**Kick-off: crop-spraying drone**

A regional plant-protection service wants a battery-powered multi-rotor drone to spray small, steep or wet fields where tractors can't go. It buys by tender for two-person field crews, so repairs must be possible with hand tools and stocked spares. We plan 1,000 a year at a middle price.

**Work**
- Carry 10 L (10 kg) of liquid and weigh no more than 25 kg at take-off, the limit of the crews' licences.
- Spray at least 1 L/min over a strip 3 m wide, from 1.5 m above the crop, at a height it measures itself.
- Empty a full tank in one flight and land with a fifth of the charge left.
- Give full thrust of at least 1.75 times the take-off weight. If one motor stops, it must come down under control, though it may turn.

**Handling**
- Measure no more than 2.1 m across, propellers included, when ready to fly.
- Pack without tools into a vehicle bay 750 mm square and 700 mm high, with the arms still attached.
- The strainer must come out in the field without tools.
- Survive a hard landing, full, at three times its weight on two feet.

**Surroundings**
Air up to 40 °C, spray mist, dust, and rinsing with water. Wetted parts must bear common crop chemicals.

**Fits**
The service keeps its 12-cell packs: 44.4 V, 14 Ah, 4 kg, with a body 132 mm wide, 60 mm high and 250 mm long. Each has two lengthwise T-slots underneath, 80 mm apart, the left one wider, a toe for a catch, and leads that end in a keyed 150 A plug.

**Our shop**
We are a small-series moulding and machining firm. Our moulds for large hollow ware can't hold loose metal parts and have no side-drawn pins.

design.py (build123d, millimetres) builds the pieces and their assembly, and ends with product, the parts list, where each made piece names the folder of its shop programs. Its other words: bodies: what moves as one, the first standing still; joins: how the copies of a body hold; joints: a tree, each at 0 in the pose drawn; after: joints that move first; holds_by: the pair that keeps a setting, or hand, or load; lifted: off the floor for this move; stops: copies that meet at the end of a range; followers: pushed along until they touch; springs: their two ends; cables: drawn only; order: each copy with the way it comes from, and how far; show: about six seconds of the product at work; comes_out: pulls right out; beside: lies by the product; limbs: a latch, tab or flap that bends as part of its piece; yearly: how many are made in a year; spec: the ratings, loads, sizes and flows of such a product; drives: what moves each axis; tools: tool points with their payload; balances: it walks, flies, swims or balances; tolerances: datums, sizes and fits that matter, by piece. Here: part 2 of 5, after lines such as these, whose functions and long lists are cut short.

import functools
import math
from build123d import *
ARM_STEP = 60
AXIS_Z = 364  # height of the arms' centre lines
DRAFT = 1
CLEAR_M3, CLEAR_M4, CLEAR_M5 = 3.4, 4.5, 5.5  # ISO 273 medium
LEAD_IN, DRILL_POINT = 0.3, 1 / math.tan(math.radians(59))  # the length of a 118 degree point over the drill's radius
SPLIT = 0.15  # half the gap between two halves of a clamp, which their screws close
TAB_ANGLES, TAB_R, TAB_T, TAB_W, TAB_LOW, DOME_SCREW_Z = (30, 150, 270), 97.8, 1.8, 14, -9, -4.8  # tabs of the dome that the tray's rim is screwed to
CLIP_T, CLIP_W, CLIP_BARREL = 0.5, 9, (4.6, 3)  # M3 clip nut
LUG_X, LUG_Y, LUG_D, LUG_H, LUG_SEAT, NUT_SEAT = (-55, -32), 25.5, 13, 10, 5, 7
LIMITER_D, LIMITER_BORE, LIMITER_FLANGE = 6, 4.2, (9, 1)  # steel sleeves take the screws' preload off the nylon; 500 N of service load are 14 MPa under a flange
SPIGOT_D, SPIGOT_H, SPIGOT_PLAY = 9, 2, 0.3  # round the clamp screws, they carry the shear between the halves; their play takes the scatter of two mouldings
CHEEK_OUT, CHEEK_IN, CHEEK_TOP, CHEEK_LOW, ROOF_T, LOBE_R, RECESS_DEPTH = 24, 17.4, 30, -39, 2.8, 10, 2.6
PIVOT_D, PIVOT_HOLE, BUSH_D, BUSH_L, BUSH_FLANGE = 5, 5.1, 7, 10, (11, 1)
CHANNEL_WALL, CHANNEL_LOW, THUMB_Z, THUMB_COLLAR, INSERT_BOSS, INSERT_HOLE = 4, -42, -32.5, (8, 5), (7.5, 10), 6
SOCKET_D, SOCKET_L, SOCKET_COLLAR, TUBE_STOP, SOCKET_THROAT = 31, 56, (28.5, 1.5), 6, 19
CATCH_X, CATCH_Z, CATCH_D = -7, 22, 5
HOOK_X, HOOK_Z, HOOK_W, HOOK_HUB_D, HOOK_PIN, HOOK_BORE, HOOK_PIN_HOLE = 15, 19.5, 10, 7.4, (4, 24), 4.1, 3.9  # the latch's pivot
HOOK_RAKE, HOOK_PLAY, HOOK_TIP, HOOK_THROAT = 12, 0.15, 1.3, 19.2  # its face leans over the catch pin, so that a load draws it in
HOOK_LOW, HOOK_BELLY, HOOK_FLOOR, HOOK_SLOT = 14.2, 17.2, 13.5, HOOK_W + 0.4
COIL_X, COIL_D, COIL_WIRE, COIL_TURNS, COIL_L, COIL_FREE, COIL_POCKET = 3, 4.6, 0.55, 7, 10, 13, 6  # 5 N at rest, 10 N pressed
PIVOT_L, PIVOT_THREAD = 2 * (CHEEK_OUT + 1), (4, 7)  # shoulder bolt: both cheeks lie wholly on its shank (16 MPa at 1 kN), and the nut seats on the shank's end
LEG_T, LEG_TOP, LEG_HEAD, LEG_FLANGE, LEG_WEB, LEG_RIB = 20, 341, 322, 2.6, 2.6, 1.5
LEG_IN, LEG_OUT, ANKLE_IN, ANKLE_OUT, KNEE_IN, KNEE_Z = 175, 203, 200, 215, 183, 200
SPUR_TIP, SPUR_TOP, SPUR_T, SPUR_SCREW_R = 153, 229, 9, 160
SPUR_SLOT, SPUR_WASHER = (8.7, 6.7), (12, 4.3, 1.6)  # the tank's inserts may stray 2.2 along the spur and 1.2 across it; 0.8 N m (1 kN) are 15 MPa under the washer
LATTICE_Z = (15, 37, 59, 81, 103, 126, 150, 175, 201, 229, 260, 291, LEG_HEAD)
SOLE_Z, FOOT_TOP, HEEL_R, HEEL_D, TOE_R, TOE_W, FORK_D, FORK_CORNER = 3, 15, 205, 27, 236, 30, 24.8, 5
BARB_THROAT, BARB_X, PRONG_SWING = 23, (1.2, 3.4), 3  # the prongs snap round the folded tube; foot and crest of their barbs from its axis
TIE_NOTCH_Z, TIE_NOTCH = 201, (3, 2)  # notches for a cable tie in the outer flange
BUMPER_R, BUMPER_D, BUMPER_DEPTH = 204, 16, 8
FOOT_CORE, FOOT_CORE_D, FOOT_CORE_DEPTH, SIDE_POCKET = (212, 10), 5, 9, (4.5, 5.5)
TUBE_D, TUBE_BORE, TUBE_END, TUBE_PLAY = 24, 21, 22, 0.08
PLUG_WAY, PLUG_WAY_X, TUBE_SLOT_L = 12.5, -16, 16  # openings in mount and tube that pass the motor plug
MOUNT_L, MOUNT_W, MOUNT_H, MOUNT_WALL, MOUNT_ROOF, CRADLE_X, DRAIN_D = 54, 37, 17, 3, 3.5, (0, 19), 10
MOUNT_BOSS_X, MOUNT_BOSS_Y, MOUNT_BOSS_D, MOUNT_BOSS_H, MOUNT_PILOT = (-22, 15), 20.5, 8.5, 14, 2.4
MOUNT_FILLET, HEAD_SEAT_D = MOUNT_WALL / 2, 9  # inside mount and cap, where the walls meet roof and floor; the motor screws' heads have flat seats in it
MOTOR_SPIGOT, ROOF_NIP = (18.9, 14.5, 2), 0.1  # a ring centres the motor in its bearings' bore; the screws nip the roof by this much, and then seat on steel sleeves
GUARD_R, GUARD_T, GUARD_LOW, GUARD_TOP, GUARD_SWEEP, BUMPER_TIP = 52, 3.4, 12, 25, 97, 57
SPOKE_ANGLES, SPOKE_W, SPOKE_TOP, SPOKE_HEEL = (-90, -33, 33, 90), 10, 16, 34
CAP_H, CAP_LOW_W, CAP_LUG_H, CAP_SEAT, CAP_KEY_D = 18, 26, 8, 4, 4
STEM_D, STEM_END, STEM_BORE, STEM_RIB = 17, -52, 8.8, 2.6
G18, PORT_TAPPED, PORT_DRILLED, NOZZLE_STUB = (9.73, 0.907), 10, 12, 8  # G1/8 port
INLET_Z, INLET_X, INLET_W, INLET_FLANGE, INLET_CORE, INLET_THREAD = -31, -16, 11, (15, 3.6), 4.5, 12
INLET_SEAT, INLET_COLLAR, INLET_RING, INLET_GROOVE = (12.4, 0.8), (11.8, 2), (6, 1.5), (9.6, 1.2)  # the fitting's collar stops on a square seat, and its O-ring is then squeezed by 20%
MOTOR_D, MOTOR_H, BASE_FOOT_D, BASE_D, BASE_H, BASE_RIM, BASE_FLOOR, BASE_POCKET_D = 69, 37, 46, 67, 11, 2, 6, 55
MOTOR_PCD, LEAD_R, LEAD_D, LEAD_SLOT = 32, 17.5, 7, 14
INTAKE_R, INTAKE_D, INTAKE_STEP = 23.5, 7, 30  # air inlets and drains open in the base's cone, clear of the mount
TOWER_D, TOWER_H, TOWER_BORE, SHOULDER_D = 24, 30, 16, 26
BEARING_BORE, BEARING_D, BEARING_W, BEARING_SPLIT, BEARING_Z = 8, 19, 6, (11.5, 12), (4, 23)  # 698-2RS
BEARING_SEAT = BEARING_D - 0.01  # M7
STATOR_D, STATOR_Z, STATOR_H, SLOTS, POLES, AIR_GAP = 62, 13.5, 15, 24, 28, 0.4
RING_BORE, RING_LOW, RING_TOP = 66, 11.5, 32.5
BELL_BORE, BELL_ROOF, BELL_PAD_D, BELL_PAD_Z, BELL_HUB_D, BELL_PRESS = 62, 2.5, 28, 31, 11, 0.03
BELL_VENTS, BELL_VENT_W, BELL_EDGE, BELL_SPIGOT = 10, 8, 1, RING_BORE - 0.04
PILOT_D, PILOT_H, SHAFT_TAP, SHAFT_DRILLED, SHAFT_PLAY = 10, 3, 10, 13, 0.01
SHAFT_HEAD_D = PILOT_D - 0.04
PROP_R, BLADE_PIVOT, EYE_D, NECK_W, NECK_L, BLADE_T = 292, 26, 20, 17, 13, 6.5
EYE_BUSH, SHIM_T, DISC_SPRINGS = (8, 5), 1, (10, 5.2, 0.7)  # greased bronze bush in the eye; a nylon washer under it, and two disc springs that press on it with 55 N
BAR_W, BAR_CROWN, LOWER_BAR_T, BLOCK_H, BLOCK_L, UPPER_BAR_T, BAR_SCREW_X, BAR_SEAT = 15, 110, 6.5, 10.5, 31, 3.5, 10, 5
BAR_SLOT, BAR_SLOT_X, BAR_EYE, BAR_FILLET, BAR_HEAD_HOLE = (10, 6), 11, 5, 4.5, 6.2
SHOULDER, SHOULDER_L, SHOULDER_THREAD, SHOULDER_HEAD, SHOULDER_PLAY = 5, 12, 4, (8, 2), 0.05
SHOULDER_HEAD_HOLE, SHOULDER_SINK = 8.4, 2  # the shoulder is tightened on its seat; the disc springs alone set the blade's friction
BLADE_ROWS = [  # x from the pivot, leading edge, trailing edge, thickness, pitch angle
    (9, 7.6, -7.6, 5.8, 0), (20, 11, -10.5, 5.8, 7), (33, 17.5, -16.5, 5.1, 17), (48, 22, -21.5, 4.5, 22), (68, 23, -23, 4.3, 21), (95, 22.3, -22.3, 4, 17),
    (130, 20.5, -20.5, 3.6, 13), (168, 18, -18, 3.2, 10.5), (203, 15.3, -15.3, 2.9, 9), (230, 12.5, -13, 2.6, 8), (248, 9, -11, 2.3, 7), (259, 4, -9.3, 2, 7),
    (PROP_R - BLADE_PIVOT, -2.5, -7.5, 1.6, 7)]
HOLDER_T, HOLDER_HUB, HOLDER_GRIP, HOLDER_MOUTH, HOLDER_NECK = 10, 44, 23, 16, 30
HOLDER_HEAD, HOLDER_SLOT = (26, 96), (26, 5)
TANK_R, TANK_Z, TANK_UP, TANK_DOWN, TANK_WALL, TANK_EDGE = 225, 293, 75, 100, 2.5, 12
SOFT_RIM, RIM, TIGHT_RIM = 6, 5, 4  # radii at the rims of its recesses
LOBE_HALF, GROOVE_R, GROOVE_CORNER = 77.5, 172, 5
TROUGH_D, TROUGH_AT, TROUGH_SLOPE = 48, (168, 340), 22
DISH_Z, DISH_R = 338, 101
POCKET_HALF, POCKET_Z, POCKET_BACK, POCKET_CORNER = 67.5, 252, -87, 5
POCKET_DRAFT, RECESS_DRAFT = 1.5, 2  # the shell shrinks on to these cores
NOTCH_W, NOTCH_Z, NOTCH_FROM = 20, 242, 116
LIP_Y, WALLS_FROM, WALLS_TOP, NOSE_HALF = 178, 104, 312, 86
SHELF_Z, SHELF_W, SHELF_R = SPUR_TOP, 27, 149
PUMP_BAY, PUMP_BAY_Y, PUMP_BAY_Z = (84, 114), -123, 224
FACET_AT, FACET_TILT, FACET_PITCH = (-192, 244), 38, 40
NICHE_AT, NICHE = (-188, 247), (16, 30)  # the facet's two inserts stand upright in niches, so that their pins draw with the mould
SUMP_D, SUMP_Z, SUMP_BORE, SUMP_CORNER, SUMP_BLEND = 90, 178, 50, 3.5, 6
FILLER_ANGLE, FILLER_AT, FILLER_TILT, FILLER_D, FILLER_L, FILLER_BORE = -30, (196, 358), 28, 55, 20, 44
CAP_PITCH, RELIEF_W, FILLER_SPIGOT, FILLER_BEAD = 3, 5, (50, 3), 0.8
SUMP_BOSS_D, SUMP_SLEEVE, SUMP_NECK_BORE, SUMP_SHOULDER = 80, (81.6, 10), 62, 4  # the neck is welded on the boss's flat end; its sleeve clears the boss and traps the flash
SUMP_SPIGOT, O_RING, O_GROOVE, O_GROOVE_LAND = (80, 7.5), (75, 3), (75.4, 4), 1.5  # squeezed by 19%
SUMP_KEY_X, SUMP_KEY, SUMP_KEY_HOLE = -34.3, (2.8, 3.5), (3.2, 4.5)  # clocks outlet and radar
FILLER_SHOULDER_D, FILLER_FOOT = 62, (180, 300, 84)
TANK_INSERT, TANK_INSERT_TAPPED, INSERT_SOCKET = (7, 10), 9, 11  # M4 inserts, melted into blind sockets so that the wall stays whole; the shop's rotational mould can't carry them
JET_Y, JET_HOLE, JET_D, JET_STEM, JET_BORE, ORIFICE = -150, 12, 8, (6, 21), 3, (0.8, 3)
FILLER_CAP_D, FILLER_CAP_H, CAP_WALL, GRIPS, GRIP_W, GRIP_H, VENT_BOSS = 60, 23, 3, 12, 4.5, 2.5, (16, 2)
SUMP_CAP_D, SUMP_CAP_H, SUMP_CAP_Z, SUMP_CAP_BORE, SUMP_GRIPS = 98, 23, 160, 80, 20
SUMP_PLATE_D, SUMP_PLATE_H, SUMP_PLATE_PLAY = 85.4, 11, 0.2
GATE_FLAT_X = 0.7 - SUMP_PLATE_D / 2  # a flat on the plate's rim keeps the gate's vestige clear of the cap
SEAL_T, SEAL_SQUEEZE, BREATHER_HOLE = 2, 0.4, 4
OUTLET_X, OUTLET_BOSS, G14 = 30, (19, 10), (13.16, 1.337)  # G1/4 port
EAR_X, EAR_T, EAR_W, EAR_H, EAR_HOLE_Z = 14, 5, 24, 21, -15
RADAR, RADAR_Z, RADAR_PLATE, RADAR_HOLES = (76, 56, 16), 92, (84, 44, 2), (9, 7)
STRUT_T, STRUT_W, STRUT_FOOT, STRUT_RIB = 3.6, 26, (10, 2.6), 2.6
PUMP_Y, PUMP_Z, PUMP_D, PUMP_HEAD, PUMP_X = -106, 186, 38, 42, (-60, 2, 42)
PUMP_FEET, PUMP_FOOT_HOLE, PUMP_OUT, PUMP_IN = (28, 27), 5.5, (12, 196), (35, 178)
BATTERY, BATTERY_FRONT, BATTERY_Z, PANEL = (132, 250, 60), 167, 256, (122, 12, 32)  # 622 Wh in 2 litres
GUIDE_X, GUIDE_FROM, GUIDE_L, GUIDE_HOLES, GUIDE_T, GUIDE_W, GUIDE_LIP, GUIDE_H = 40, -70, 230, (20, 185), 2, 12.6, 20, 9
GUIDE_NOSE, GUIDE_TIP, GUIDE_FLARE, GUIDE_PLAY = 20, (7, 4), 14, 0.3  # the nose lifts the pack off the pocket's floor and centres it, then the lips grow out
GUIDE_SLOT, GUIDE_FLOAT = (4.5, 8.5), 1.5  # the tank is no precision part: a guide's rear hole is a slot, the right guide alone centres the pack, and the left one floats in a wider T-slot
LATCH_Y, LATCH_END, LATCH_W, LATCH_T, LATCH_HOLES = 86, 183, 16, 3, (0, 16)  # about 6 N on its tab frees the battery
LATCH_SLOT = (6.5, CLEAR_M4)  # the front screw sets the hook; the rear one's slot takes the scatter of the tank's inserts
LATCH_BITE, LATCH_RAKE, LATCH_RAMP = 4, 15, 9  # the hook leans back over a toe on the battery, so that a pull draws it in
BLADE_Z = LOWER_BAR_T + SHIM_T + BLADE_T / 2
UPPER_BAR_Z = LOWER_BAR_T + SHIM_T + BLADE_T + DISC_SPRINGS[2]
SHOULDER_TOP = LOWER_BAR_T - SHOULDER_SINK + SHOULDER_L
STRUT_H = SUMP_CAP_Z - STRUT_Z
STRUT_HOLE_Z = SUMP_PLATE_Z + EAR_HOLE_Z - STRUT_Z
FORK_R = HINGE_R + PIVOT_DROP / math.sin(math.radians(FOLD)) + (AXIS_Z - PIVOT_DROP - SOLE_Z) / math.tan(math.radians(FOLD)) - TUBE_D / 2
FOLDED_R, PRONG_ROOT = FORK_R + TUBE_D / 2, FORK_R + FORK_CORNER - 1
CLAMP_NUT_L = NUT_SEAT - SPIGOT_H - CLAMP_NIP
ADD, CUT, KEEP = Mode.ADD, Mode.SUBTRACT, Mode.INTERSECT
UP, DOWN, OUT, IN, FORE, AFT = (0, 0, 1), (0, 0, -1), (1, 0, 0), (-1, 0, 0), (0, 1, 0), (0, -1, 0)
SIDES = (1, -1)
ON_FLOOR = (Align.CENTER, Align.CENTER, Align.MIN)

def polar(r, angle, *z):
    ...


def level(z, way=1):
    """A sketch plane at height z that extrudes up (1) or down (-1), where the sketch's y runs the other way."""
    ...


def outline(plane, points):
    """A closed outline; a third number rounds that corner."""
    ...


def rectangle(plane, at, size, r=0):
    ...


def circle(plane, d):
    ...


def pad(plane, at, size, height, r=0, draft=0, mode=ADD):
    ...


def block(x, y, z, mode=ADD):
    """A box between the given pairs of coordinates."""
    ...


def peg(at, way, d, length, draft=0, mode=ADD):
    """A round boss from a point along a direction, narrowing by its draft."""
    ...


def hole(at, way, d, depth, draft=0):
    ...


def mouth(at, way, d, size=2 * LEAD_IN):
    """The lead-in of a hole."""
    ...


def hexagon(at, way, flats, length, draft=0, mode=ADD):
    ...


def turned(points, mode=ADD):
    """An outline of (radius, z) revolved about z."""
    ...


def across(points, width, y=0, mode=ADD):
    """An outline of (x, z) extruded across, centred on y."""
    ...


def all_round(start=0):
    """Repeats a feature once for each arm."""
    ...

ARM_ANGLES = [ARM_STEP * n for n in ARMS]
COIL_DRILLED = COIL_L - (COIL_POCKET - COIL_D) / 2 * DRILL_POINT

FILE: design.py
def make_arm_latch(drilled=True):
    """Hooks behind the catch pin and locks the arm level. Its nose rides under the pin as the arm is raised; a thumb on its hump frees it."""
    seat = Vector(CATCH_X, CATCH_Z) + Vector(polar(CATCH_D / 2 + HOOK_PLAY, 180 - HOOK_RAKE))
    tip, heel = seat + Vector(polar(HOOK_TIP, 90 - HOOK_RAKE)), SOCKET_D / 2
    throat = seat.X - (seat.Y - HOOK_THROAT) * math.tan(math.radians(HOOK_RAKE))
    side_view = [(tip.X, tip.Y), (tip.X - 1.2, tip.Y), (-16.3, 16, 1), (-14, HOOK_LOW, 1), (-5.5, HOOK_LOW, 2), (-2, HOOK_BELLY, 1), (HOOK_X + 2.5, HOOK_BELLY), (HOOK_X + 5, heel), (HOOK_X + 8.5, heel),
                 (HOOK_X + 8.5, heel + 2.5, 1), (9, CHEEK_TOP, 3), (3.4, CHEEK_TOP, 2), (CATCH_X + 1.7, HOOK_THROAT, 2), (throat, HOOK_THROAT, 2)]
    with BuildPart() as latch:
        across(side_view[::-1], HOOK_W)
        peg((HOOK_X, -HOOK_W / 2, HOOK_Z), FORE, HOOK_HUB_D, HOOK_W)
        hole((HOOK_X, -HOOK_W / 2, HOOK_Z), FORE, HOOK_BORE, HOOK_W)
        if drilled:
            with Locations((COIL_X, 0, HOOK_FLOOR)):
                hole((0, 0, 0), UP, COIL_POCKET, COIL_DRILLED)
                with Locations((0, 0, COIL_DRILLED)):
                    Cone(COIL_POCKET / 2, 0, COIL_POCKET / 2 * DRILL_POINT, align=ON_FLOOR, mode=CUT)
    return latch.part


def make_latch_spring():
    return flat_ring(COIL_D, COIL_D - 2 * COIL_WIRE, COIL_L)


# ---------------------------------------------------------------- leg


def leg_edges(z):
    """The leg's inner and outer edge at height z."""
    def between(a, za, b, zb):
        return a + (b - a) * (z - za) / (zb - za)
    inner = between(ANKLE_IN, FOOT_TOP, KNEE_IN, KNEE_Z) if z < KNEE_Z else LEG_IN if z > SPUR_TOP else between(KNEE_IN, KNEE_Z, LEG_IN, SPUR_TOP)
    return inner, between(ANKLE_OUT, FOOT_TOP, LEG_OUT, LEG_HEAD) if z < LEG_HEAD else LEG_OUT


def lattice_windows(plane):
    """The triangles between crossed ribs and a middle rib, and the pockets of head and spur."""
    inset = LEG_FLANGE - LEG_RIB / 2
    nodes = [[Vector(edge + s * inset, z) for edge, s in zip(leg_edges(z), SIDES)] for z in LATTICE_Z]
    crossings = [sum(low + high, Vector()) / 4 for low, high in zip(nodes, nodes[1:])]
    spine = [sum(nodes[0], Vector()) / 2, *crossings, sum(nodes[-1], Vector()) / 2]
    triangles = [(low[k], high[k], crossing) for low, high, crossing in zip(nodes, nodes[1:], crossings) for k in (0, 1)]
    triangles += [(below, above, node) for below, above, pair in zip(spine, spine[1:], nodes) for node in pair]
    with BuildSketch(plane) as sketch:
        for corners in triangles:
            a, b, c = corners
            turn = corners if (b - a).cross(c - a).Z > 0 else corners[::-1]
            add(offset(outline(Plane.XY, [(p.X, p.Y) for p in turn]), -LEG_RIB / 2, kind=Kind.INTERSECTION, mode=Mode.PRIVATE))
        Polygon((SPUR_SCREW_R + 7.5, SPUR_TOP - 3), (SPUR_SCREW_R + 7.5, SPUR_TOP - SPUR_T + 4), (KNEE_IN - 3, KNEE_Z + 9), (LEG_IN, SPUR_TOP - 3), align=None)
        for z in (AXIS_Z + THUMB_Z - 6.3, AXIS_Z + THUMB_Z + 5.7):
            with Locations(((LEG_IN + LEG_OUT) / 2, z)):
                Rectangle(LEG_OUT - LEG_IN - 2 * LEG_FLANGE, 2.2)
    return sketch.sketch


def fork_room():
    """The room between the foot's prongs, with a barb and a lead-in on each."""
    foot, crest = (FOLDED_R + x for x in BARB_X)
    half = [(FORK_R, FORK_D / 2, FORK_CORNER), (foot, FORK_D / 2), (crest, BARB_THROAT / 2, 2), (TOE_R + 1, FORK_D / 2 + 0.7), (TOE_R + 20, FORK_D / 2 + 0.7)]
    with BuildPart() as room:
        extrude(outline(level(SOLE_Z), [(x, -y, *r) for x, y, *r in half] + half[::-1]), FOOT_TOP, taper=0.6)
    return room.part


def make_leg():
    """Lattice leg: its spur carries the tank, and its forked foot clips the folded arm. About 30 N (10 N m) pull the tube out; the arm's weight gives 2.9 N m at most."""
    mid = Plane.XZ
    with BuildPart() as half:
        side_view = [(ANKLE_IN, FOOT_TOP - 4), (ANKLE_OUT, FOOT_TOP - 4), (ANKLE_OUT, FOOT_TOP), (LEG_OUT, LEG_HEAD), (LEG_OUT, LEG_TOP), (LEG_IN, LEG_TOP), (LEG_IN, SPUR_TOP),
                     (SPUR_TIP, SPUR_TOP), (SPUR_TIP, SPUR_TOP - SPUR_T), (SPUR_SCREW_R + 8.5, SPUR_TOP - SPUR_T), (KNEE_IN - 3, KNEE_Z + 4), (KNEE_IN, KNEE_Z - 4), (ANKLE_IN, FOOT_TOP)]
        extrude(outline(mid, side_view), LEG_T / 2, taper=0.6)
        extrude(lattice_windows(Plane((0, -LEG_T / 2, 0), x_dir=OUT, z_dir=AFT)), (LEG_WEB - LEG_T) / 2, taper=0.6, mode=CUT)
        for at, size, depth in (((SPUR_SCREW_R, SPUR_TOP - SPUR_T / 2), (10, SPUR_T - 4.6), SIDE_POCKET[0]),
                                (((LEG_IN + LEG_OUT) / 2, AXIS_Z + THUMB_Z - 0.3), (LEG_OUT - LEG_IN - 2 * LEG_FLANGE, 4.6), SIDE_POCKET[1]),
                                ((leg_edges(TIE_NOTCH_Z)[1], TIE_NOTCH_Z), (4 * LEG_FLANGE, TIE_NOTCH[0]), TIE_NOTCH[1])):
            extrude(rectangle(mid.offset(LEG_T / 2), at, size), -depth, taper=DRAFT, mode=CUT)
    with BuildPart() as foot:
        extrude(outline(mid, [(HEEL_R - HEEL_D, SOLE_Z), (TOE_R + 1, SOLE_Z), (TOE_R + 1, SOLE_Z + 3), (ANKLE_OUT + 2, FOOT_TOP), (HEEL_R - HEEL_D, FOOT_TOP)]), TOE_W / 2 + 1, taper=0.6)
        plan = [(HEEL_R - HEEL_D / 2, 0), (HEEL_R - HEEL_D / 2 + 1, -HEEL_D / 2 + 1, 10), (FORK_R - 2, -TOE_W / 2, 20), (TOE_R, -TOE_W / 2), (TOE_R + 0.3, 0)]
        extrude(outline(level(0), plan), FOOT_TOP, mode=KEEP)
    with BuildPart() as leg:
        add([half.part, foot.part])
        mirror(about=mid)
        add(fork_room(), mode=CUT)
        hole((BUMPER_R, 0, SOLE_Z), UP, BUMPER_D, BUMPER_DEPTH, 0.6)
        for side in SIDES:
            hole((FOOT_CORE[0], side * FOOT_CORE[1], SOLE_Z), UP, FOOT_CORE_D, FOOT_CORE_DEPTH, DRAFT)
        hole((LEG_IN - 1, 0, AXIS_Z + THUMB_Z), OUT, CLEAR_M5, 30, -0.6)
        pad(level(SPUR_TOP, -1), (SPUR_SCREW_R, 0), SPUR_SLOT, SPUR_T, SPUR_SLOT[1] / 2 - 0.25, 0.6, CUT)
    return leg.part


# ---------------------------------------------------------------- motor mount

MOUNT_BOSSES = [(x, s * MOUNT_BOSS_Y) for x in MOUNT_BOSS_X for s in SIDES]
MOTOR_SCREWS = [polar(MOTOR_PCD / 2, 45 + 90 * k) for k in range(4)]
GUARD_UNDERSIDE = [(0, -5), (0, SPLIT), (SPOKE_HEEL, SPLIT), (GUARD_R - GUARD_T - 1, GUARD_LOW), (200, GUARD_LOW), (200, -5)]


def tube_seat():
    """Cuts the cradles for the tube, and the drain in the outer wall."""
    hole((-MOUNT_L / 2 - 1, 0, 0), OUT, TUBE_D, MOUNT_L / 2 + 1 + TUBE_END)
    hole((TUBE_END, 0, 0), OUT, DRAIN_D, 8)

def make_motor_mount():
    """Upper half of the tube clamp, with the motor's pad and the spoked guard."""
    inner_w, roof = MOUNT_W - 2 * MOUNT_WALL, MOUNT_H - MOUNT_ROOF
    with BuildPart() as room:
        pad(level(SPLIT), (0, 0), (MOUNT_L - 2 * MOUNT_WALL, inner_w), roof - SPLIT, 2, DRAFT)
        square_cornered = room.part
        fillet(room.edges().group_by(Axis.Z)[-1], MOUNT_FILLET)
        with Locations(*MOTOR_SCREWS):
            peg((0, 0, roof), DOWN, HEAD_SEAT_D, 2 * MOUNT_FILLET, -DRAFT)
        add(square_cornered, mode=KEEP)
    with BuildPart() as guard:
        peg((0, 0, GUARD_LOW), UP, 2 * GUARD_R, GUARD_TOP - GUARD_LOW, DRAFT)
        extrude(outline(level(GUARD_LOW), [(GUARD_R - 3, -13), (BUMPER_TIP + 1, 0, 4), (GUARD_R - 3, 13)]), GUARD_TOP - GUARD_LOW - 2, taper=DRAFT)
        hole((0, 0, GUARD_LOW), UP, 2 * (GUARD_R - GUARD_T), GUARD_TOP, -DRAFT)
        extrude(outline(level(GUARD_TOP + 1, -1), [(0, 0), polar(70, GUARD_SWEEP), (-70, 70), (-70, -70), polar(70, -GUARD_SWEEP)]), GUARD_TOP, taper=DRAFT, mode=CUT)
        for angle in SPOKE_ANGLES:
            plane = level(SPLIT).rotated((0, 0, angle))
            start, hollow = (MOUNT_W / 2 - 1, MOUNT_W / 2 + 1) if abs(angle) == 90 else (MOUNT_L / 2, SPOKE_HEEL - 1.5)
            pad(plane, ((start + GUARD_R - 2) / 2, 0), (GUARD_R - 2 - start, SPOKE_W), SPOKE_TOP - SPLIT, draft=DRAFT)
            pad(plane, ((hollow + GUARD_R - 7.5) / 2, 0), (GUARD_R - 7.5 - hollow, SPOKE_W - 5), SPOKE_TOP - SPLIT - 2.5, draft=DRAFT, mode=CUT)
        hole((GUARD_R + 0.6, 0, GUARD_LOW), UP, 3.4, GUARD_TOP - GUARD_LOW - 4.5, DRAFT)
        turned(GUARD_UNDERSIDE, CUT)
    with BuildPart() as mount:
        pad(level(SPLIT), (0, 0), (MOUNT_L, MOUNT_W), MOUNT_H - SPLIT, 4, DRAFT)
        add(guard.part)
        with Locations(*MOUNT_BOSSES):
            peg((0, 0, SPLIT), UP, MOUNT_BOSS_D, MOUNT_BOSS_H - SPLIT, DRAFT)
        add(room.part, mode=CUT)
        for x in CRADLE_X:
            pad(level(MOUNT_H - 1, -1), (x, 0), (2.6, inner_w + 2), MOUNT_H - 1 - SPLIT, draft=DRAFT)
        tube_seat()
        with Locations(*MOUNT_BOSSES):
            hole((0, 0, SPLIT), UP, MOUNT_PILOT + 0.1, MOUNT_BOSS_H - 2.5, 0.6)
        with Locations(*MOTOR_SCREWS):
            hole((0, 0, MOUNT_H), DOWN, LIMITER_D, MOUNT_ROOF)
        peg((0, 0, MOUNT_H), UP, MOTOR_SPIGOT[0], MOTOR_SPIGOT[2], DRAFT)
        hole((0, 0, MOUNT_H), UP, *MOTOR_SPIGOT[1:], -DRAFT)
        pad(level(roof), (PLUG_WAY_X, 0), (PLUG_WAY, PLUG_WAY), MOUNT_ROOF, 3, -DRAFT, CUT)
    return mount.part


def cap_body(inset, mode):
    loft([rectangle(level(-SPLIT), (0, 0), (MOUNT_L - 2 * inset, MOUNT_W - 2 * inset), 4 - inset / 2),
          rectangle(level(inset - CAP_H), (0, 0), (MOUNT_L - 1 - 2 * inset, CAP_LOW_W - 1.4 * inset), 4 - inset / 2)], mode=mode)


def cap_features():
    """Lower half of the tube clamp; a peg on its middle cradle keeps the motor upright."""
    for x in MOUNT_BOSS_X:
        pad(level(-SPLIT, -1), (x, 0), (MOUNT_BOSS_D + 0.5, 2 * MOUNT_BOSS_Y + MOUNT_BOSS_D + 0.5), CAP_LUG_H - SPLIT, MOUNT_BOSS_D / 2, DRAFT)
    cap_body(0, ADD)
    with BuildPart() as room:
        cap_body(MOUNT_WALL, ADD)
        fillet(room.edges().group_by(Axis.Z)[0], MOUNT_FILLET)
    add(room.part, mode=CUT)
    with BuildPart() as ribs:
        for x in CRADLE_X:
            pad(level(1 - CAP_H), (x, 0), (2.6, MOUNT_W), CAP_H - 1 - SPLIT, draft=DRAFT)
        cap_body(MOUNT_WALL / 2, KEEP)
    add(ribs.part)
    tube_seat()
    peg((0, 0, MOUNT_WALL - CAP_H), UP, CAP_KEY_D, 5, DRAFT)
    with Locations(*MOUNT_BOSSES):
        hole((0, 0, 0), DOWN, 3.1, CAP_SEAT)
        hole((0, 0, -CAP_SEAT), DOWN, 5.9, CAP_LUG_H, -DRAFT)


def make_mount_cap():
    with BuildPart() as cap:
        cap_features()
    return cap.part


def stem_bore(mode):
    peg((0, 0, STEM_END), UP, STEM_BORE - 0.1, -STEM_END - CAP_H - 0.5, 0.6, mode)


def make_nozzle_stem(drilled=True):
    """The mount's cap on a spraying arm: a ribbed stem leads from the hose inlet down to the nozzle."""
    top = 1 - CAP_H
    with BuildPart() as ribs:
        for size in ((2 * STEM_D, STEM_RIB), (STEM_RIB, 2 * STEM_D)):
            pad(level(top, -1), (0, 0), size, top - STEM_END - 2, draft=0.5)
        turned([(0, top), (CAP_LOW_W / 2 - 0.5, top), (STEM_D / 2 - 0.5, STEM_END + 2), (0, STEM_END + 2)], KEEP)
    with BuildPart() as flange:
        half, thick = INLET_FLANGE[0] / 2, INLET_FLANGE[1]
        low = INLET_Z - half
        extrude(outline(Plane.YZ, [(-half - 0.3, top), (-half, low, half - 1), (half, low, half - 1), (half + 0.3, top)]), 2 * INLET_X)
        pad(level(top, -1), (INLET_X - INLET_SEAT[1] + thick / 2, 0), (thick, 4 * half), top - low, draft=0.6, mode=KEEP)
    with BuildPart() as stem:
        cap_features()
        add([ribs.part, flange.part])
        peg((0, 0, top), DOWN, STEM_D, top - STEM_END, DRAFT)
        pad(level(top, -1), (INLET_X / 2, 0), (-INLET_X, INLET_W), top - INLET_Z + INLET_W / 2, 2, 0.6)
        pad(level(top + 3, -1), (INLET_X + 5.2, 0), (4.4, 5), 11, 1, DRAFT, CUT)
        stem_bore(CUT)
        hole((INLET_X, 0, INLET_Z), IN, INLET_SEAT[0], 2 * INLET_SEAT[1], -DRAFT)
        hole((INLET_X - 1, 0, INLET_Z), OUT, 6 if drilled else INLET_CORE, -INLET_X)
        if drilled:
            hole((0, 0, STEM_END), UP, STEM_BORE, PORT_DRILLED)
            hole((0, 0, STEM_END), UP, G18[0], PORT_TAPPED)
    return stem.part


# ---------------------------------------------------------------- motor and propeller

BASE_DRAINS = [polar(INTAKE_R, angle) for angle in range(INTAKE_STEP - 180, 180, INTAKE_STEP)]
BELL_SCREWS = [(s * BAR_SCREW_X, 0) for s in SIDES]


def lead_slot(plane, x=0, grow=0):
    """The way for the phase wires."""
    with BuildSketch(plane) as sketch:
        with Locations((x, 0)):
            SlotOverall(LEAD_SLOT + 2 * grow, LEAD_D + 2 * grow, rotation=90)
    return sketch.sketch


def make_motor_base():
    """Carries the stator on its tower and two 698 bearings inside it; the cooling air enters by eleven holes under the windings."""
    seat, bore, tower = BEARING_SEAT / 2, TOWER_BORE / 2, TOWER_D / 2
    low, high = BEARING_Z[0] + BEARING_W, BEARING_Z[1]
    with BuildPart() as base:
        turned([(seat + LEAD_IN, 0), (BASE_FOOT_D / 2, 0), (BASE_D / 2, BASE_H - BASE_RIM), (BASE_D / 2, BASE_H), (SHOULDER_D / 2, BASE_H), (SHOULDER_D / 2, STATOR_Z), (tower, STATOR_Z),
                (tower, TOWER_H - LEAD_IN), (tower - LEAD_IN, TOWER_H), (seat + LEAD_IN, TOWER_H), (seat, TOWER_H - LEAD_IN), (seat, high), (bore, high), (bore, low), (seat, low), (seat, LEAD_IN)])
        turned([(SHOULDER_D / 2, BASE_FLOOR), (BASE_POCKET_D / 2, BASE_FLOOR), (BASE_POCKET_D / 2, BASE_H), (SHOULDER_D / 2, BASE_H)], CUT)
        for x, y in MOTOR_SCREWS:
            hole((x, y, 0), UP, 4, BASE_FLOOR)
        for x, y in BASE_DRAINS:
            hole((x, y, 0), UP, INTAKE_D, BASE_FLOOR)
        extrude(lead_slot(level(0), -LEAD_R), BASE_FLOOR, mode=CUT)
    return base.part


def make_motor_bell():
    """Joins magnet ring, shaft and propeller; the slots in its rim throw the cooling air out."""
    r, spigot, roof = MOTOR_D / 2, BELL_SPIGOT / 2, MOTOR_H - BELL_ROOF
    with BuildPart() as bell:
        turned([(0, TOWER_H), (BELL_HUB_D / 2, TOWER_H), (BELL_HUB_D / 2, BELL_PAD_Z), (BELL_PAD_D / 2, BELL_PAD_Z), (BELL_PAD_D / 2, roof), (BELL_BORE / 2, roof), (BELL_BORE / 2, TOWER_H),
                (spigot - LEAD_IN, TOWER_H), (spigot, TOWER_H + LEAD_IN), (spigot, RING_TOP), (r, RING_TOP), (r, MOTOR_H - BELL_EDGE), (r - BELL_EDGE, MOTOR_H), (0, MOTOR_H)])
        with PolarLocations(r - 2, BELL_VENTS), Locations((0, 0, TOWER_H)):
            Box(8, BELL_VENT_W, roof - TOWER_H, align=ON_FLOOR, mode=CUT)
        hole((0, 0, TOWER_H), UP, BEARING_BORE - BELL_PRESS, MOTOR_H)
        for x, y in BELL_SCREWS:
            hole((x, y, TOWER_H), UP, 3, MOTOR_H)
    return bell.part


SHAFT_LOW, SHAFT_SEAT_D = BEARING_Z[0], BEARING_BORE - SHAFT_PLAY


def make_motor_shaft():
    """Its head holds the bell down against the thrust and centres the propeller; its washer seats on its end, and the inner rings slide on it."""
    r, seat, head, top = BEARING_BORE / 2, SHAFT_SEAT_D / 2, SHAFT_HEAD_D / 2, MOTOR_H + PILOT_H
    with BuildPart() as shaft:
        turned([(0, SHAFT_LOW), (seat - LEAD_IN, SHAFT_LOW), (seat, SHAFT_LOW + LEAD_IN), (seat, TOWER_H - 0.5), (r, TOWER_H), (r, MOTOR_H), (head, MOTOR_H), (head, top - LEAD_IN), (head - LEAD_IN, top), (0, top)])
        hole((0, 0, SHAFT_LOW), UP, 5, SHAFT_TAP)
        turned([(0, SHAFT_LOW), (2.1, SHAFT_LOW), (2.1, SHAFT_LOW + SHAFT_DRILLED), (0, SHAFT_LOW + SHAFT_DRILLED + 2.1 * DRILL_POINT)], CUT)
    return shaft.part


def bar_outline():
    """A crowned middle between two eyes."""
    with BuildSketch() as sketch:
        Rectangle(2 * BLADE_PIVOT, 2 * BAR_W)
        for side in SIDES:
            with Locations((0, side * (BAR_CROWN - BAR_W / 2))):
                Circle(BAR_CROWN, mode=KEEP)
        with Locations(*[(s * BLADE_PIVOT, 0) for s in SIDES]):
            Circle(BAR_W / 2)
        fillet([v for v in sketch.vertices() if abs(v.Y) > 1 and BLOCK_L / 2 < abs(v.X) < BLADE_PIVOT], BAR_FILLET)
    return sketch.sketch


def make_lower_bar():
    """Screwed to the bell; the corners of its raised middle stop the folding blades."""
    with BuildPart() as bar:
        extrude(bar_outline(), BLOCK_H)
        for side in SIDES:
            block((side * BLOCK_L / 2, side * 2 * BLADE_PIVOT), (-BAR_W, BAR_W), (LOWER_BAR_T, BLOCK_H), CUT)
        hole((0, 0, 0), UP, PILOT_D, BLOCK_H)
        for side in SIDES:
            hole((side * BAR_SCREW_X, 0, 0), UP, CLEAR_M3, BLOCK_H)
            hole((side * BAR_SCREW_X, 0, BAR_SEAT), UP, BAR_HEAD_HOLE, BLOCK_H)
            hole((side * BLADE_PIVOT, 0, 0), UP, 4, LOWER_BAR_T)
            hole((side * BLADE_PIVOT, 0, LOWER_BAR_T), DOWN, SHOULDER, SHOULDER_SINK)
    return bar.part


def make_upper_bar():
    with BuildPart() as bar:
        with BuildSketch():
            add(bar_outline())
            Circle(BAR_EYE / 2, mode=CUT)
            with Locations(*[(s * BAR_SLOT_X, 0) for s in SIDES]):
                SlotOverall(*BAR_SLOT, mode=CUT)
        extrude(amount=UPPER_BAR_T)
        for side in SIDES:
            hole((side * BLADE_PIVOT, 0, 0), UP, SHOULDER, UPPER_BAR_T)
            hole((side * BLADE_PIVOT, 0, SHOULDER_TOP - UPPER_BAR_Z), UP, SHOULDER_HEAD_HOLE, UPPER_BAR_T)
    return bar.part


def aerofoil(x, lead, trail, thick, pitch, hand):
    """A cambered section whose chord line stays inside it, so that the mould parts at both edges; the trailing edge is blunt"""
    points = []
    for k in range(16):
        turn = math.radians(270 + 22.5 * k)
        y = trail + (lead - trail) * (1 + math.cos(turn)) / 2
        rise = 0.7 * math.copysign(abs(round(math.sin(turn), 9)) ** 0.75, math.sin(turn)) * (0.68 + 0.16 * math.cos(turn)) + 0.18 * math.sin(turn) ** 2 * min(pitch / 7, 1)
        points.append((x, hand * y, y * math.tan(math.radians(pitch)) + thick * rise))
    return Face(Wire([Edge.make_spline([Vector(p) for p in points], periodic=True, parameters=list(range(17)))]))


def blade(hand):
    """At 5500 rpm it pulls 1.7 kN: 22 MPa across the eye, and 33 MPa on the bush that is moulded in it."""
    with BuildPart() as part:
        loft([aerofoil(*row, hand) for row in BLADE_ROWS])
        peg((0, 0, -BLADE_T / 2), UP, EYE_D, BLADE_T)
        block((0, NECK_L), (-NECK_W / 2, NECK_W / 2), (-BLADE_T / 2, BLADE_T / 2))
        hole((0, 0, -BLADE_T / 2), UP, EYE_BUSH[0], BLADE_T)
    return part.part


def make_left_blade():
    """Turns anticlockwise, seen from above."""
    return blade(1)


def make_right_blade():
    """Turns clockwise, seen from above."""
    return blade(-1)


def make_blade_bush():
    """Bronze, greased, on a hardened shoulder: 51 MPa and 0.5 N m of friction at 5500 rpm. The knurl that keys it in the blade is cut but not drawn"""
    with BuildPart() as bush:
        peg((0, 0, -BLADE_T / 2), UP, EYE_BUSH[0], BLADE_T)
        hole((0, 0, -BLADE_T / 2), UP, EYE_BUSH[1], BLADE_T)
        mouth((0, 0, BLADE_T / 2), DOWN, EYE_BUSH[1], LEAD_IN)
    return bush.part


def make_blade_holder():
    """Foam: its slots slide 40 over the tips of the folded blades, and its jaws clip on the tube, so that blades and rotor stay put."""
    blades_x = MOUNT_H + MOTOR_H + BLADE_Z
    (back, front), hub = (blades_x - HOLDER_HEAD[0] / 2, blades_x + HOLDER_HEAD[0] / 2), HOLDER_HUB / 2
    half = [(-hub, HOLDER_MOUTH / 2 + 5, 2), (-hub, hub, 6), (hub - 8, hub, 10), (hub + 6, HOLDER_NECK / 2, 20), (back, HOLDER_NECK / 2, 18), (back, HOLDER_HEAD[1] / 2, 6), (front, HOLDER_HEAD[1] / 2, 6)]
    throat = [(-HOLDER_GRIP / 2 - 1, HOLDER_MOUTH / 2, 2), (0, HOLDER_MOUTH / 2)]
    with BuildPart() as holder:
        with BuildSketch():
            add(outline(Plane.XY, [(x, -y, *r) for x, y, *r in throat[::-1] + half] + half[::-1] + throat))
            Circle(HOLDER_GRIP / 2, mode=CUT)
            with Locations(*[(blades_x, s * BLADE_PIVOT) for s in SIDES]):
                SlotOverall(*HOLDER_SLOT, rotation=90, mode=CUT)
        extrude(amount=HOLDER_T)
    return holder.part


# ---------------------------------------------------------------- tank and its fittings

FILLER = Rot(0, 0, FILLER_ANGLE) * Pos(FILLER_AT[0], 0, FILLER_AT[1]) * Rot(0, FILLER_TILT, 0)
FACET = Pos(0, *FACET_AT) * Rot(180 - FACET_TILT, 0, 0)
PUMP_SCREWS = [(s * PUMP_FEET[0], PUMP_Y + t * PUMP_FEET[1]) for s in SIDES for t in SIDES]
GUIDE_SCREWS = [(s * GUIDE_X, GUIDE_FROM + y) for s in SIDES for y in GUIDE_HOLES]
TANK_INSERTS = [  # each on the tank's skin, its z pointing out
    *[Pos(*polar(SPUR_SCREW_R, angle, SHELF_Z)) * Rot(180, 0, 0) for angle in ARM_ANGLES],
    *[Pos(x, y, PUMP_BAY_Z) * Rot(180, 0, 0) for x, y in PUMP_SCREWS],
    *[Pos(x, y, POCKET_Z) for x, y in GUIDE_SCREWS],
    *[Pos(0, LATCH_Y + y, POCKET_Z) for y in LATCH_HOLES],
    *[Pos(s * FACET_PITCH / 2, *NICHE_AT) * Rot(180, 0, 0) for s in SIDES]]
TANK_OPENINGS = [((0, 0, SUMP_Z), UP, SUMP_BORE), ((0, JET_Y, PUMP_BAY_Z), UP, JET_HOLE), (FILLER.position, -Plane(FILLER).z_dir, FILLER_SPIGOT[0])]


def leg_groove(inset):
    """The plan of the groove that a leg stands in; its flanks are the sides of two lobes."""
    def flank(r):
        return (r / 2 - LOBE_HALF + inset) / math.cos(math.radians(ARM_STEP / 2))
    near, far, r = GROOVE_R - inset, TANK_R + 20, GROOVE_CORNER + inset
    return [(near, -flank(near), r), (far, -flank(far)), (far, flank(far)), (near, flank(near), r)]


def recess(plane, at, size, depth, corner, inset, draft=RECESS_DRAFT):
    """A drafted recess with rounded corners and floor, from its floor outward; inset makes it a wall larger."""
    with BuildPart() as tool:
        pad(plane.offset(-inset), at, (size[0] + 2 * inset, size[1] + 2 * inset), depth, corner + 2 + inset, -draft)
        fillet(tool.faces().sort_by(Axis(plane.origin, plane.z_dir))[0].edges(), corner + inset)
    return tool.part


def insert_room(inset):
    """The socket of an insert; with inset, the wall that closes over it."""
    r, length = TANK_INSERT[0] / 2 + inset, INSERT_SOCKET + inset
    with BuildPart() as room:
        turned([(0, 1), (0, -length), (r, -length, inset) if inset else (r, -length), (r, 1)])
    return room.part


def tank_pockets(inset):
    """The battery's pocket, and the notch for its latch."""
    return [recess(level(POCKET_Z), (0, POCKET_BACK + 160), (2 * POCKET_HALF, 320), 130, POCKET_CORNER, inset, POCKET_DRAFT), recess(level(NOTCH_Z), (0, NOTCH_FROM + 70), (NOTCH_W, 140), 30, 3, inset)]


def tank_nose(inset):
    """What is cut off the front lobe, so that the pocket's side walls and lip end blunt."""
    back, top, front, half = WALLS_FROM - inset, WALLS_TOP - inset, LIP_Y - inset, NOSE_HALF + inset
    with BuildPart() as nose:
        extrude(outline(Plane.YZ, [(back, 400), (back, top, 8 + inset), (front, top, TANK_EDGE - inset), (front, SUMP_Z), (2 * TANK_R, SUMP_Z), (2 * TANK_R, 400)]), half, both=True)
        fillet([e for f in nose.faces().filter_by(Plane.YZ) for e in f.edges() if e.center().Y < 2 * TANK_R - 1 and SUMP_Z + 1 < e.center().Z < 399], TIGHT_RIM + inset)
    return nose.part


def tank_trough(inset):
    """The trough that an arm's root lies in."""
    return Pos(TROUGH_AT[0], 0, TROUGH_AT[1]) * Rot(0, 90 + TROUGH_SLOPE, 0) * Pos(0, 0, -90) * Rot(0, 0, 180) * Solid.make_cylinder(TROUGH_D / 2 + inset, 160)


def sharp_edges(part):
    """The edges at which two faces meet at an angle."""
    faces = {}
    for face in part.faces():
        for edge in face.edges():
            faces.setdefault(edge, []).append(face)
    return [edge for edge, pair in faces.items() if len(pair) == 2 and pair[0].normal_at(edge @ 0.5).get_angle(pair[1].normal_at(edge @ 0.5)) > 3]


def filler_shoulder(inset):
    with BuildPart() as shoulder:
        loft([circle(Plane(Rot(0, 0, FILLER_ANGLE) * Pos(FILLER_FOOT[0], 0, FILLER_FOOT[1])), FILLER_FOOT[2] - 2 * inset), circle(Plane(FILLER).offset(-inset), FILLER_SHOULDER_D - 1.8 * inset)])
    return shoulder.part


@functools.cache
def tank_body(inset):
    """The tank's outer shape, or with inset = its wall the room inside."""
    with BuildPart() as body:
        with BuildSketch(Plane.YZ) as section:
            with BuildLine():
                EllipticalCenterArc((0, TANK_Z), TANK_R - inset, TANK_UP - inset, 0, arc_size=90)
                EllipticalCenterArc((0, TANK_Z), TANK_R - inset, TANK_DOWN - inset, 270, arc_size=90)
                Line((0, TANK_Z + TANK_UP - inset), (0, TANK_Z - TANK_DOWN + inset))
            make_face()
            neck = SUMP_BOSS_D / 2 - inset
            add(outline(Plane.XY, [(0, SUMP_Z + inset), (neck, SUMP_Z + inset, SUMP_CORNER - inset), (neck, TANK_Z), (0, TANK_Z)]))
            fillet(section.vertices().sort_by_distance((neck, TANK_Z - TANK_DOWN, 0))[0], SUMP_BLEND + inset)
            add(outline(Plane.XY, [(0, DISH_Z - inset), (DISH_R + inset / 2, DISH_Z - inset, 8 + inset), (DISH_R + 30 + inset / 2, DISH_Z + 30 - inset), (0, DISH_Z + 30)]), mode=CUT)
            fillet(section.vertices().sort_by(Axis.Y)[-1], TANK_EDGE - inset)
        revolve(axis=Axis.Z)
        with all_round():
            add(extrude(outline(level(SUMP_Z), leg_groove(inset)), 200, mode=Mode.PRIVATE), mode=CUT)
        fillet(sharp_edges(body), TANK_EDGE - inset)
        add(filler_shoulder(inset))
        fillet([edge for edge in sharp_edges(body) if edge.geom_type != GeomType.CIRCLE], SOFT_RIM + inset)
        fillet(sharp_edges(body), 3 - inset)
        pocket, notch = tank_pockets(inset)
        troughs = [Rot(0, 0, angle) * tank_trough(inset) for angle in ARM_ANGLES]
        shelves = [Rot(0, 0, angle) * recess(level(SHELF_Z, -1), (SHELF_R + 20, 0), (40, SHELF_W), 40, 3, inset) for angle in ARM_ANGLES]
        pump_bay = recess(level(PUMP_BAY_Z, -1), (0, -PUMP_BAY_Y), PUMP_BAY, 50, 5, inset)
        for hollows, rim in ((tank_nose(inset), RIM), (troughs, RIM), (pocket, TIGHT_RIM), (notch, TIGHT_RIM), ([*shelves, pump_bay], SOFT_RIM)):
            add(hollows, mode=CUT, clean=False)
            fillet(sharp_edges(body), rim - inset)
        pad(Plane(FACET).offset(-inset), (0, 0), (150, 150), 30, mode=CUT)
        facet_rim = sharp_edges(body)
        add([recess(level(NICHE_AT[1], -1), (s * FACET_PITCH / 2, (NICHE[1] - NICHE[0]) / 2 - NICHE_AT[0]), NICHE, 30, 3, inset) for s in SIDES], mode=CUT, clean=False)
        fillet([edge for edge in sharp_edges(body) if edge not in facet_rim], TIGHT_RIM - inset)
        add([place * insert_room(inset) for place in TANK_INSERTS], mode=CUT, clean=False)
    return body.part


def make_tank():
    with BuildPart() as tank:
        add(tank_body(0), clean=False)
        add(tank_body(TANK_WALL), mode=CUT, clean=False)
        add([Solid.make_cylinder(d / 2, 2 * TANK_WALL + 2, Plane(at, z_dir=way).offset(-2)) for at, way, d in TANK_OPENINGS], mode=CUT, clean=False)
    return tank.part


def make_filler_neck():
    """Spin-weld fitting with a thread M55 x 3. A narrow bead presses the seal with 130 N, and the flat rim round it is the cap's stop"""
    with BuildPart() as neck:
        peg((0, 0, 0), UP, FILLER_D, FILLER_L - SEAL_SQUEEZE)
        peg((0, 0, 0), UP, FILLER_BORE + 2 * FILLER_BEAD, FILLER_L)
        peg((0, 0, 0), DOWN, *FILLER_SPIGOT)
        hole((0, 0, FILLER_L), DOWN, FILLER_BORE, FILLER_L + FILLER_SPIGOT[1])
    return neck.part


SUMP_NECK_LOW = -SUMP_SHOULDER - SUMP_SPIGOT[1]
O_GROOVE_Z = SUMP_NECK_LOW + O_GROOVE_LAND


def make_sump_neck():
    """From its weld face, which is spun against the boss's flat end and stopped with the key's hole toward -x. Thread M90 x 3; the spigot carries the O-ring"""
    with BuildPart() as neck:
        peg((0, 0, -SUMP_SHOULDER), UP, SUMP_D, SUMP_SHOULDER + SUMP_SLEEVE[1])
        peg((0, 0, -SUMP_SHOULDER), DOWN, *SUMP_SPIGOT)
        hole((0, 0, 0), UP, *SUMP_SLEEVE)
        hole((0, 0, 0), DOWN, SUMP_NECK_BORE, -SUMP_NECK_LOW)
        add(Pos(0, 0, O_GROOVE_Z) * flat_ring(SUMP_D, *O_GROOVE), mode=CUT)
        with Locations((SUMP_KEY_X, 0, SUMP_NECK_LOW)):
            hole((0, 0, 0), UP, *SUMP_KEY_HOLE)
            with Locations((0, 0, SUMP_KEY_HOLE[1])):
                Cone(SUMP_KEY_HOLE[0] / 2, 0, SUMP_KEY_HOLE[0] / 2 * DRILL_POINT, align=ON_FLOOR, mode=CUT)
    return neck.part


FILLER_THREAD_END = FILLER_CAP_H - CAP_WALL - 1


def cored(d):
    """The moulded bore that a thread of this diameter is cut in."""
    return d - 1.25 * CAP_PITCH


def make_filler_cap(threaded=True):
    """From its rim up; thread M55 x 3; the boss on top holds the breather."""
    with BuildPart() as cap:
        peg((0, 0, 0), UP, FILLER_CAP_D + 0.8, FILLER_CAP_H, 1.5)
        fillet(cap.edges().sort_by(Axis.Z)[-1], 3)
        with PolarLocations(0, GRIPS):
            pad(level(0), (FILLER_CAP_D / 2, 0), (2 * GRIP_H, GRIP_W), FILLER_CAP_H - 3, draft=2)
        peg((0, 0, FILLER_CAP_H), UP, VENT_BOSS[0], VENT_BOSS[1], 10)
        hole((0, 0, 0), UP, cored(FILLER_D), FILLER_CAP_H - CAP_WALL, 0.6)
        if threaded:
            hole((0, 0, 0), UP, FILLER_D, FILLER_THREAD_END)
        hole((0, 0, FILLER_CAP_H - CAP_WALL), UP, VENT_BOSS[0] - 6, VENT_BOSS[1], 10)
        hole((0, 0, 0), UP, BREATHER_HOLE, FILLER_CAP_H + VENT_BOSS[1])
    return cap.part


def flat_ring(outer, bore, t):
    with BuildPart() as ring:
        peg((0, 0, 0), UP, outer, t)
        hole((0, 0, 0), UP, bore, t)
    return ring.part


def make_filler_seal():
    """Half a millimetre larger than its seat, so that it stays in the cap."""
    return flat_ring(cored(FILLER_D) + 0.15, FILLER_BORE - 4, SEAL_T)


def o_ring(bore, cord):
    with BuildPart() as seal:
        Torus((bore + cord) / 2, cord / 2)
    return seal.part


SUMP_THREAD_END = CAP_WALL + 1

def make_sump_cap(threaded=True):
    """Union nut M90 x 3: it draws the sump plate against the neck's shoulder, and turns while outlet and radar stand still."""
    with BuildPart() as cap:
        peg((0, 0, SUMP_CAP_H), DOWN, SUMP_CAP_D, SUMP_CAP_H, DRAFT)
        fillet(cap.edges().sort_by(Axis.Z)[0], 2)
        with PolarLocations(0, SUMP_GRIPS):
            pad(level(SUMP_CAP_H, -1), (SUMP_CAP_D / 2, 0), (2 * GRIP_H, GRIP_W), SUMP_CAP_H - 3, draft=2)
        turned([(0, CAP_WALL), (cored(SUMP_D) / 2 - 0.2, CAP_WALL), (cored(SUMP_D) / 2, SUMP_CAP_H), (0, SUMP_CAP_H)], CUT)
        hole((0, 0, 0), UP, SUMP_CAP_BORE, CAP_WALL, -DRAFT)
        if threaded:
            hole((0, 0, SUMP_THREAD_END), UP, SUMP_D, SUMP_CAP_H)
    return cap.part


def make_sump_plate(drilled=True):
    """From its underside. Its rim slides over the neck's O-ring and a peg clocks it; it has the outlet, and two ears for the radar."""
    bore = SUMP_SPIGOT[0] + SUMP_PLATE_PLAY
    with BuildPart() as plate:
        peg((0, 0, 0), UP, SUMP_PLATE_D, SUMP_PLATE_H, 0.6)
        pad(level(0), (GATE_FLAT_X - 2, 0), (4, SUMP_PLATE_D), SUMP_PLATE_H, draft=-0.6, mode=CUT)
        hole((0, 0, CAP_WALL), UP, bore, SUMP_PLATE_H, -0.6)
        peg((0, 0, SUMP_PLATE_H), DOWN, bore + 1.6, 2, 25, CUT)
        peg((SUMP_KEY_X, 0, CAP_WALL), UP, *SUMP_KEY, 5)
        for side in SIDES:
            pad(level(0, -1), (side * (EAR_X - EAR_T / 2), 0), (EAR_T, EAR_W), EAR_H, draft=0.5)
        peg((OUTLET_X, 0, 0), DOWN, *OUTLET_BOSS, DRAFT)
        hole((OUTLET_X, 0, CAP_WALL), DOWN, 11, CAP_WALL + OUTLET_BOSS[1], -DRAFT)
        if drilled:
            hole((OUTLET_X, 0, CAP_WALL), DOWN, G14[0], CAP_WALL + OUTLET_BOSS[1])
            hole((-EAR_X - 1, 0, EAR_HOLE_Z), OUT, CLEAR_M4, 2 * EAR_X + 2)
    return plate.part


def make_radar_strut(drilled=True):
    """Its back (x = 0) lies on an ear of the sump plate; its foot points inward."""
    with BuildPart() as strut:
        pad(level(0), (STRUT_T / 2, 0), (STRUT_T + 0.7, STRUT_W), STRUT_H, draft=0.5)
        for side in SIDES:
            pad(level(0), (STRUT_T, side * (STRUT_W - STRUT_RIB - 1.6) / 2), (STRUT_T + 2.4, STRUT_RIB + 0.4), STRUT_H - 1, draft=0.5)
        pad(level(0), (1 - STRUT_FOOT[0] / 2, 0), (STRUT_FOOT[0] + 2, STRUT_W - 1), STRUT_FOOT[1], 2, 2)
        for side in SIDES:
            hole((RADAR_HOLES[0] - EAR_X, side * RADAR_HOLES[1], 0), UP, CLEAR_M3, STRUT_FOOT[1])
        if drilled:
            hole((-1, 0, STRUT_HOLE_Z), OUT, CLEAR_M4, STRUT_T + 2)
    return strut.part


RADAR_SCREWS = [(s * RADAR_HOLES[0], t * RADAR_HOLES[1]) for s in SIDES for t in SIDES]


def make_radar_plate():
    with BuildPart() as plate:
        pad(level(0), (0, 0), RADAR_PLATE[:2], RADAR_PLATE[2], 6)
        for x, y in RADAR_SCREWS:
            hole((x, y, 0), UP, CLEAR_M3, RADAR_PLATE[2])
    return plate.part


JET_TOP = 16
JET_PROFILE = [(JET_STEM[0] / 2 - LEAD_IN, -JET_STEM[1]), (JET_STEM[0] / 2, LEAD_IN - JET_STEM[1]), (JET_STEM[0] / 2, -4), (6.5, -4), (6.5, -2), (JET_D / 2, -2), (JET_D / 2, JET_TOP - 1), (JET_D / 2 - 1, JET_TOP)]


def make_agitator_jet():
    """Its stem plugs into the flow meter; its orifice sends 0.5 L/min at 0.3 MPa back into the tank to stir it"""
    orifice, bore, throat = ORIFICE[0] / 2, JET_BORE / 2, JET_TOP - ORIFICE[1]
    with BuildPart() as jet:
        turned([(bore, -JET_STEM[1]), *JET_PROFILE, (orifice, JET_TOP), (orifice, throat), (bore, throat - (bore - orifice) * DRILL_POINT)])
    return jet.part


def guide_plan(inset):
    """The plan of a guide's channel, with its tapered nose."""
    half = [(GUIDE_W / 2 - inset, inset), (GUIDE_W / 2 - inset, GUIDE_L - GUIDE_NOSE), (GUIDE_TIP[0] / 2 - inset, GUIDE_L - inset)]
    return half + [(-x, y) for x, y in reversed(half)]


def make_battery_guide():
    """A lipped channel that runs in a T-slot of the battery; the tip of its nose is the battery's stop."""
    neck, lip = GUIDE_L - GUIDE_NOSE, GUIDE_H - GUIDE_T
    half = [(GUIDE_LIP / 2, 0), (GUIDE_LIP / 2, neck - GUIDE_FLARE), (GUIDE_W / 2 - 0.5, neck)]
    with BuildPart() as lips:
        extrude(outline(level(lip), half + [(-x, y) for x, y in reversed(half)]), GUIDE_T)
        extrude(outline(Plane.YZ, [(neck - GUIDE_FLARE, lip), (neck, lip), (neck, lip + GUIDE_T / 2)]), GUIDE_LIP, both=True, mode=CUT)
    with BuildPart() as guide:
        extrude(outline(level(GUIDE_H), guide_plan(0)), -GUIDE_H, taper=DRAFT)
        add(lips.part)
        extrude(outline(level(GUIDE_H), guide_plan(GUIDE_T)), GUIDE_T - GUIDE_H, taper=0.6, mode=CUT)
        extrude(outline(Plane.YZ, [(neck, GUIDE_H), (GUIDE_L, GUIDE_TIP[1]), (GUIDE_L, GUIDE_H)]), GUIDE_LIP, both=True, mode=CUT)
        pad(level(0), (0, GUIDE_HOLES[0]), GUIDE_SLOT, GUIDE_T, GUIDE_SLOT[0] / 2 - 0.25, mode=CUT)
        hole((0, GUIDE_HOLES[1], 0), UP, CLEAR_M4, GUIDE_T)
    return guide.part


LATCH_ROOT, LATCH_FACE, LATCH_L = NOTCH_FROM + 2 - LATCH_Y, BATTERY_FRONT - LATCH_Y, LATCH_END - LATCH_Y
LATCH_TIP, LATCH_SWING = BATTERY_Z + LATCH_BITE - POCKET_Z, 5.8
RAKE = math.tan(math.radians(LATCH_RAKE))


def latch_holes(mode):
    pad(level(-1), (LATCH_HOLES[0], 0), LATCH_SLOT, LATCH_T + 1, LATCH_SLOT[1] / 2 - 0.25, mode=mode)
    peg((LATCH_HOLES[1], 0, -1), UP, CLEAR_M4, LATCH_T + 1, mode=mode)


def make_battery_latch():
    """A sprung finger (along x, from its rear screw): the battery rides over its ramp, and a fingertip presses it down to let go. It sits unbent, so that it can't creep."""
    side_view = [(-7, 0), (LATCH_L, 0), (LATCH_L, LATCH_T), (LATCH_FACE + 2 + LATCH_RAMP, LATCH_T),
                 (LATCH_FACE + 2, LATCH_TIP), (LATCH_FACE, LATCH_TIP), (LATCH_FACE + (LATCH_TIP - LATCH_T) * RAKE, LATCH_T), (-7, LATCH_T)]
    with BuildPart() as latch:
        extrude(outline(Plane.XZ, side_view), LATCH_W / 2, taper=0.6)
        hole((LATCH_FACE + 4, -LATCH_W / 2, LATCH_T + 0.2), FORE, 2.6, LATCH_W / 2 - 1.5, DRAFT)
        mirror(about=Plane.XZ)
        latch_holes(CUT)
    return latch.part


# ---------------------------------------------------------------- standard parts

KEY_SIZE = {3: 2.5, 4: 3, 5: 4}
NUT_SIZE = {3: (5.5, 2.4, 1.6), 4: (7, 3.2, 1.8), 5: (8, 4.7, 1.5)}  # flats, height and nylon collar


def shank(d, length):
    return [(d / 2, 0), (d / 2, 0.12 * d - length), (0.38 * d, -length), (0, -length)]


def make_cap_screw(d, length):
    """ISO 4762"""
    r = {3: 5.5, 4: 7}[d] / 2
    with BuildPart() as screw:
        turned([(0, d), (0.9 * r, d), (r, 0.9 * d), (r, 0), *shank(d, length)])
        hexagon((0, 0, d), DOWN, KEY_SIZE[d], 0.55 * d, mode=CUT)
    return screw.part


def make_button_screw(d, length):
    """ISO 7380"""
    r, k = 0.95 * d, 0.55 * d
    with BuildPart() as screw:
        turned([(0, k), (0.41 * r, k), (0.91 * r, 0.4 * k), (r, 0.15 * k), (r, 0), *shank(d, length)])
        hexagon((0, 0, k), DOWN, KEY_SIZE[d - 1] if d > 3 else 2, 0.6 * k, mode=CUT)
    return screw.part


def make_tapping_screw(d, length):
    r, k = 0.95 * d, 0.83 * d
    with BuildPart() as screw:
        turned([(0, k), (0.65 * r, k), (r, 0.58 * k), (r, 0), (d / 2, 0), (d / 2, 0.8 * d - length), (0.1 * d, -length), (0, -length)])
        for size in ((r, 0.22 * d), (0.22 * d, r)):
            pad(level(k, -1), (0, 0), size, 0.54 * k, mode=CUT)
    return screw.part


def make_pivot_bolt():
    r, (d, length) = PIVOT_D / 2, PIVOT_THREAD
    with BuildPart() as bolt:
        hexagon((0, 0, 0), UP, NUT_SIZE[PIVOT_D][0], 0.7 * PIVOT_D)
        turned([(0, 0), (r, 0), (r, 0.1 - PIVOT_L), (r - 0.1, -PIVOT_L), (0, -PIVOT_L)])
        turned([(0, 0), *shank(d, PIVOT_L + length)])
    return bolt.part


def make_nut(d):
    """ISO 10511"""
    flats, height, collar = NUT_SIZE[d]
    with BuildPart() as nut:
        hexagon((0, 0, 0), UP, flats, height)
        peg((0, 0, height), UP, 0.94 * flats, collar, 16)
        hole((0, 0, 0), UP, d, height + collar)
    return nut.part


def limiter(length, bore, flanged=True):
    """From its seat; the knurl that holds it in the nylon is left out"""
    with BuildPart() as sleeve:
        peg((0, 0, 0), DOWN, LIMITER_D, length)
        chamfer(sleeve.edges().sort_by(Axis.Z)[0], LEAD_IN / 2)
        if flanged:
            peg((0, 0, 0), UP, *LIMITER_FLANGE)
        hole((0, 0, -length), UP, bore, length + LIMITER_FLANGE[1])
    return sleeve.part


def make_clamp_sleeve():
    return limiter(LUG_SEAT + SPIGOT_H, LIMITER_BORE)


def make_clamp_nut():
    return limiter(CLAMP_NUT_L, 4)


def make_motor_sleeve():
    return limiter(MOUNT_ROOF - ROOF_NIP, LIMITER_BORE, flanged=False)


def make_clip_nut():
    """From the point of the tab's outer face that the screw goes through; x points out."""
    low, inner = TAB_LOW - DOME_SCREW_Z - 0.1, -TAB_T
    with BuildPart() as clip:
        across([(CLIP_T, 3.6), (CLIP_T, low - CLIP_T, CLIP_T), (inner - CLIP_T, low - CLIP_T, CLIP_T), (inner - CLIP_T, 3.6), (inner, 3.6), (inner, low), (0, low), (0, 3.6)], CLIP_W)
        peg((inner, 0, 0), IN, *CLIP_BARREL)
        hole((CLIP_T, 0, 0), IN, CLEAR_M3, CLIP_T + TAB_T)
        hole((inner, 0, 0), IN, 3, CLIP_BARREL[1])
    return clip.part
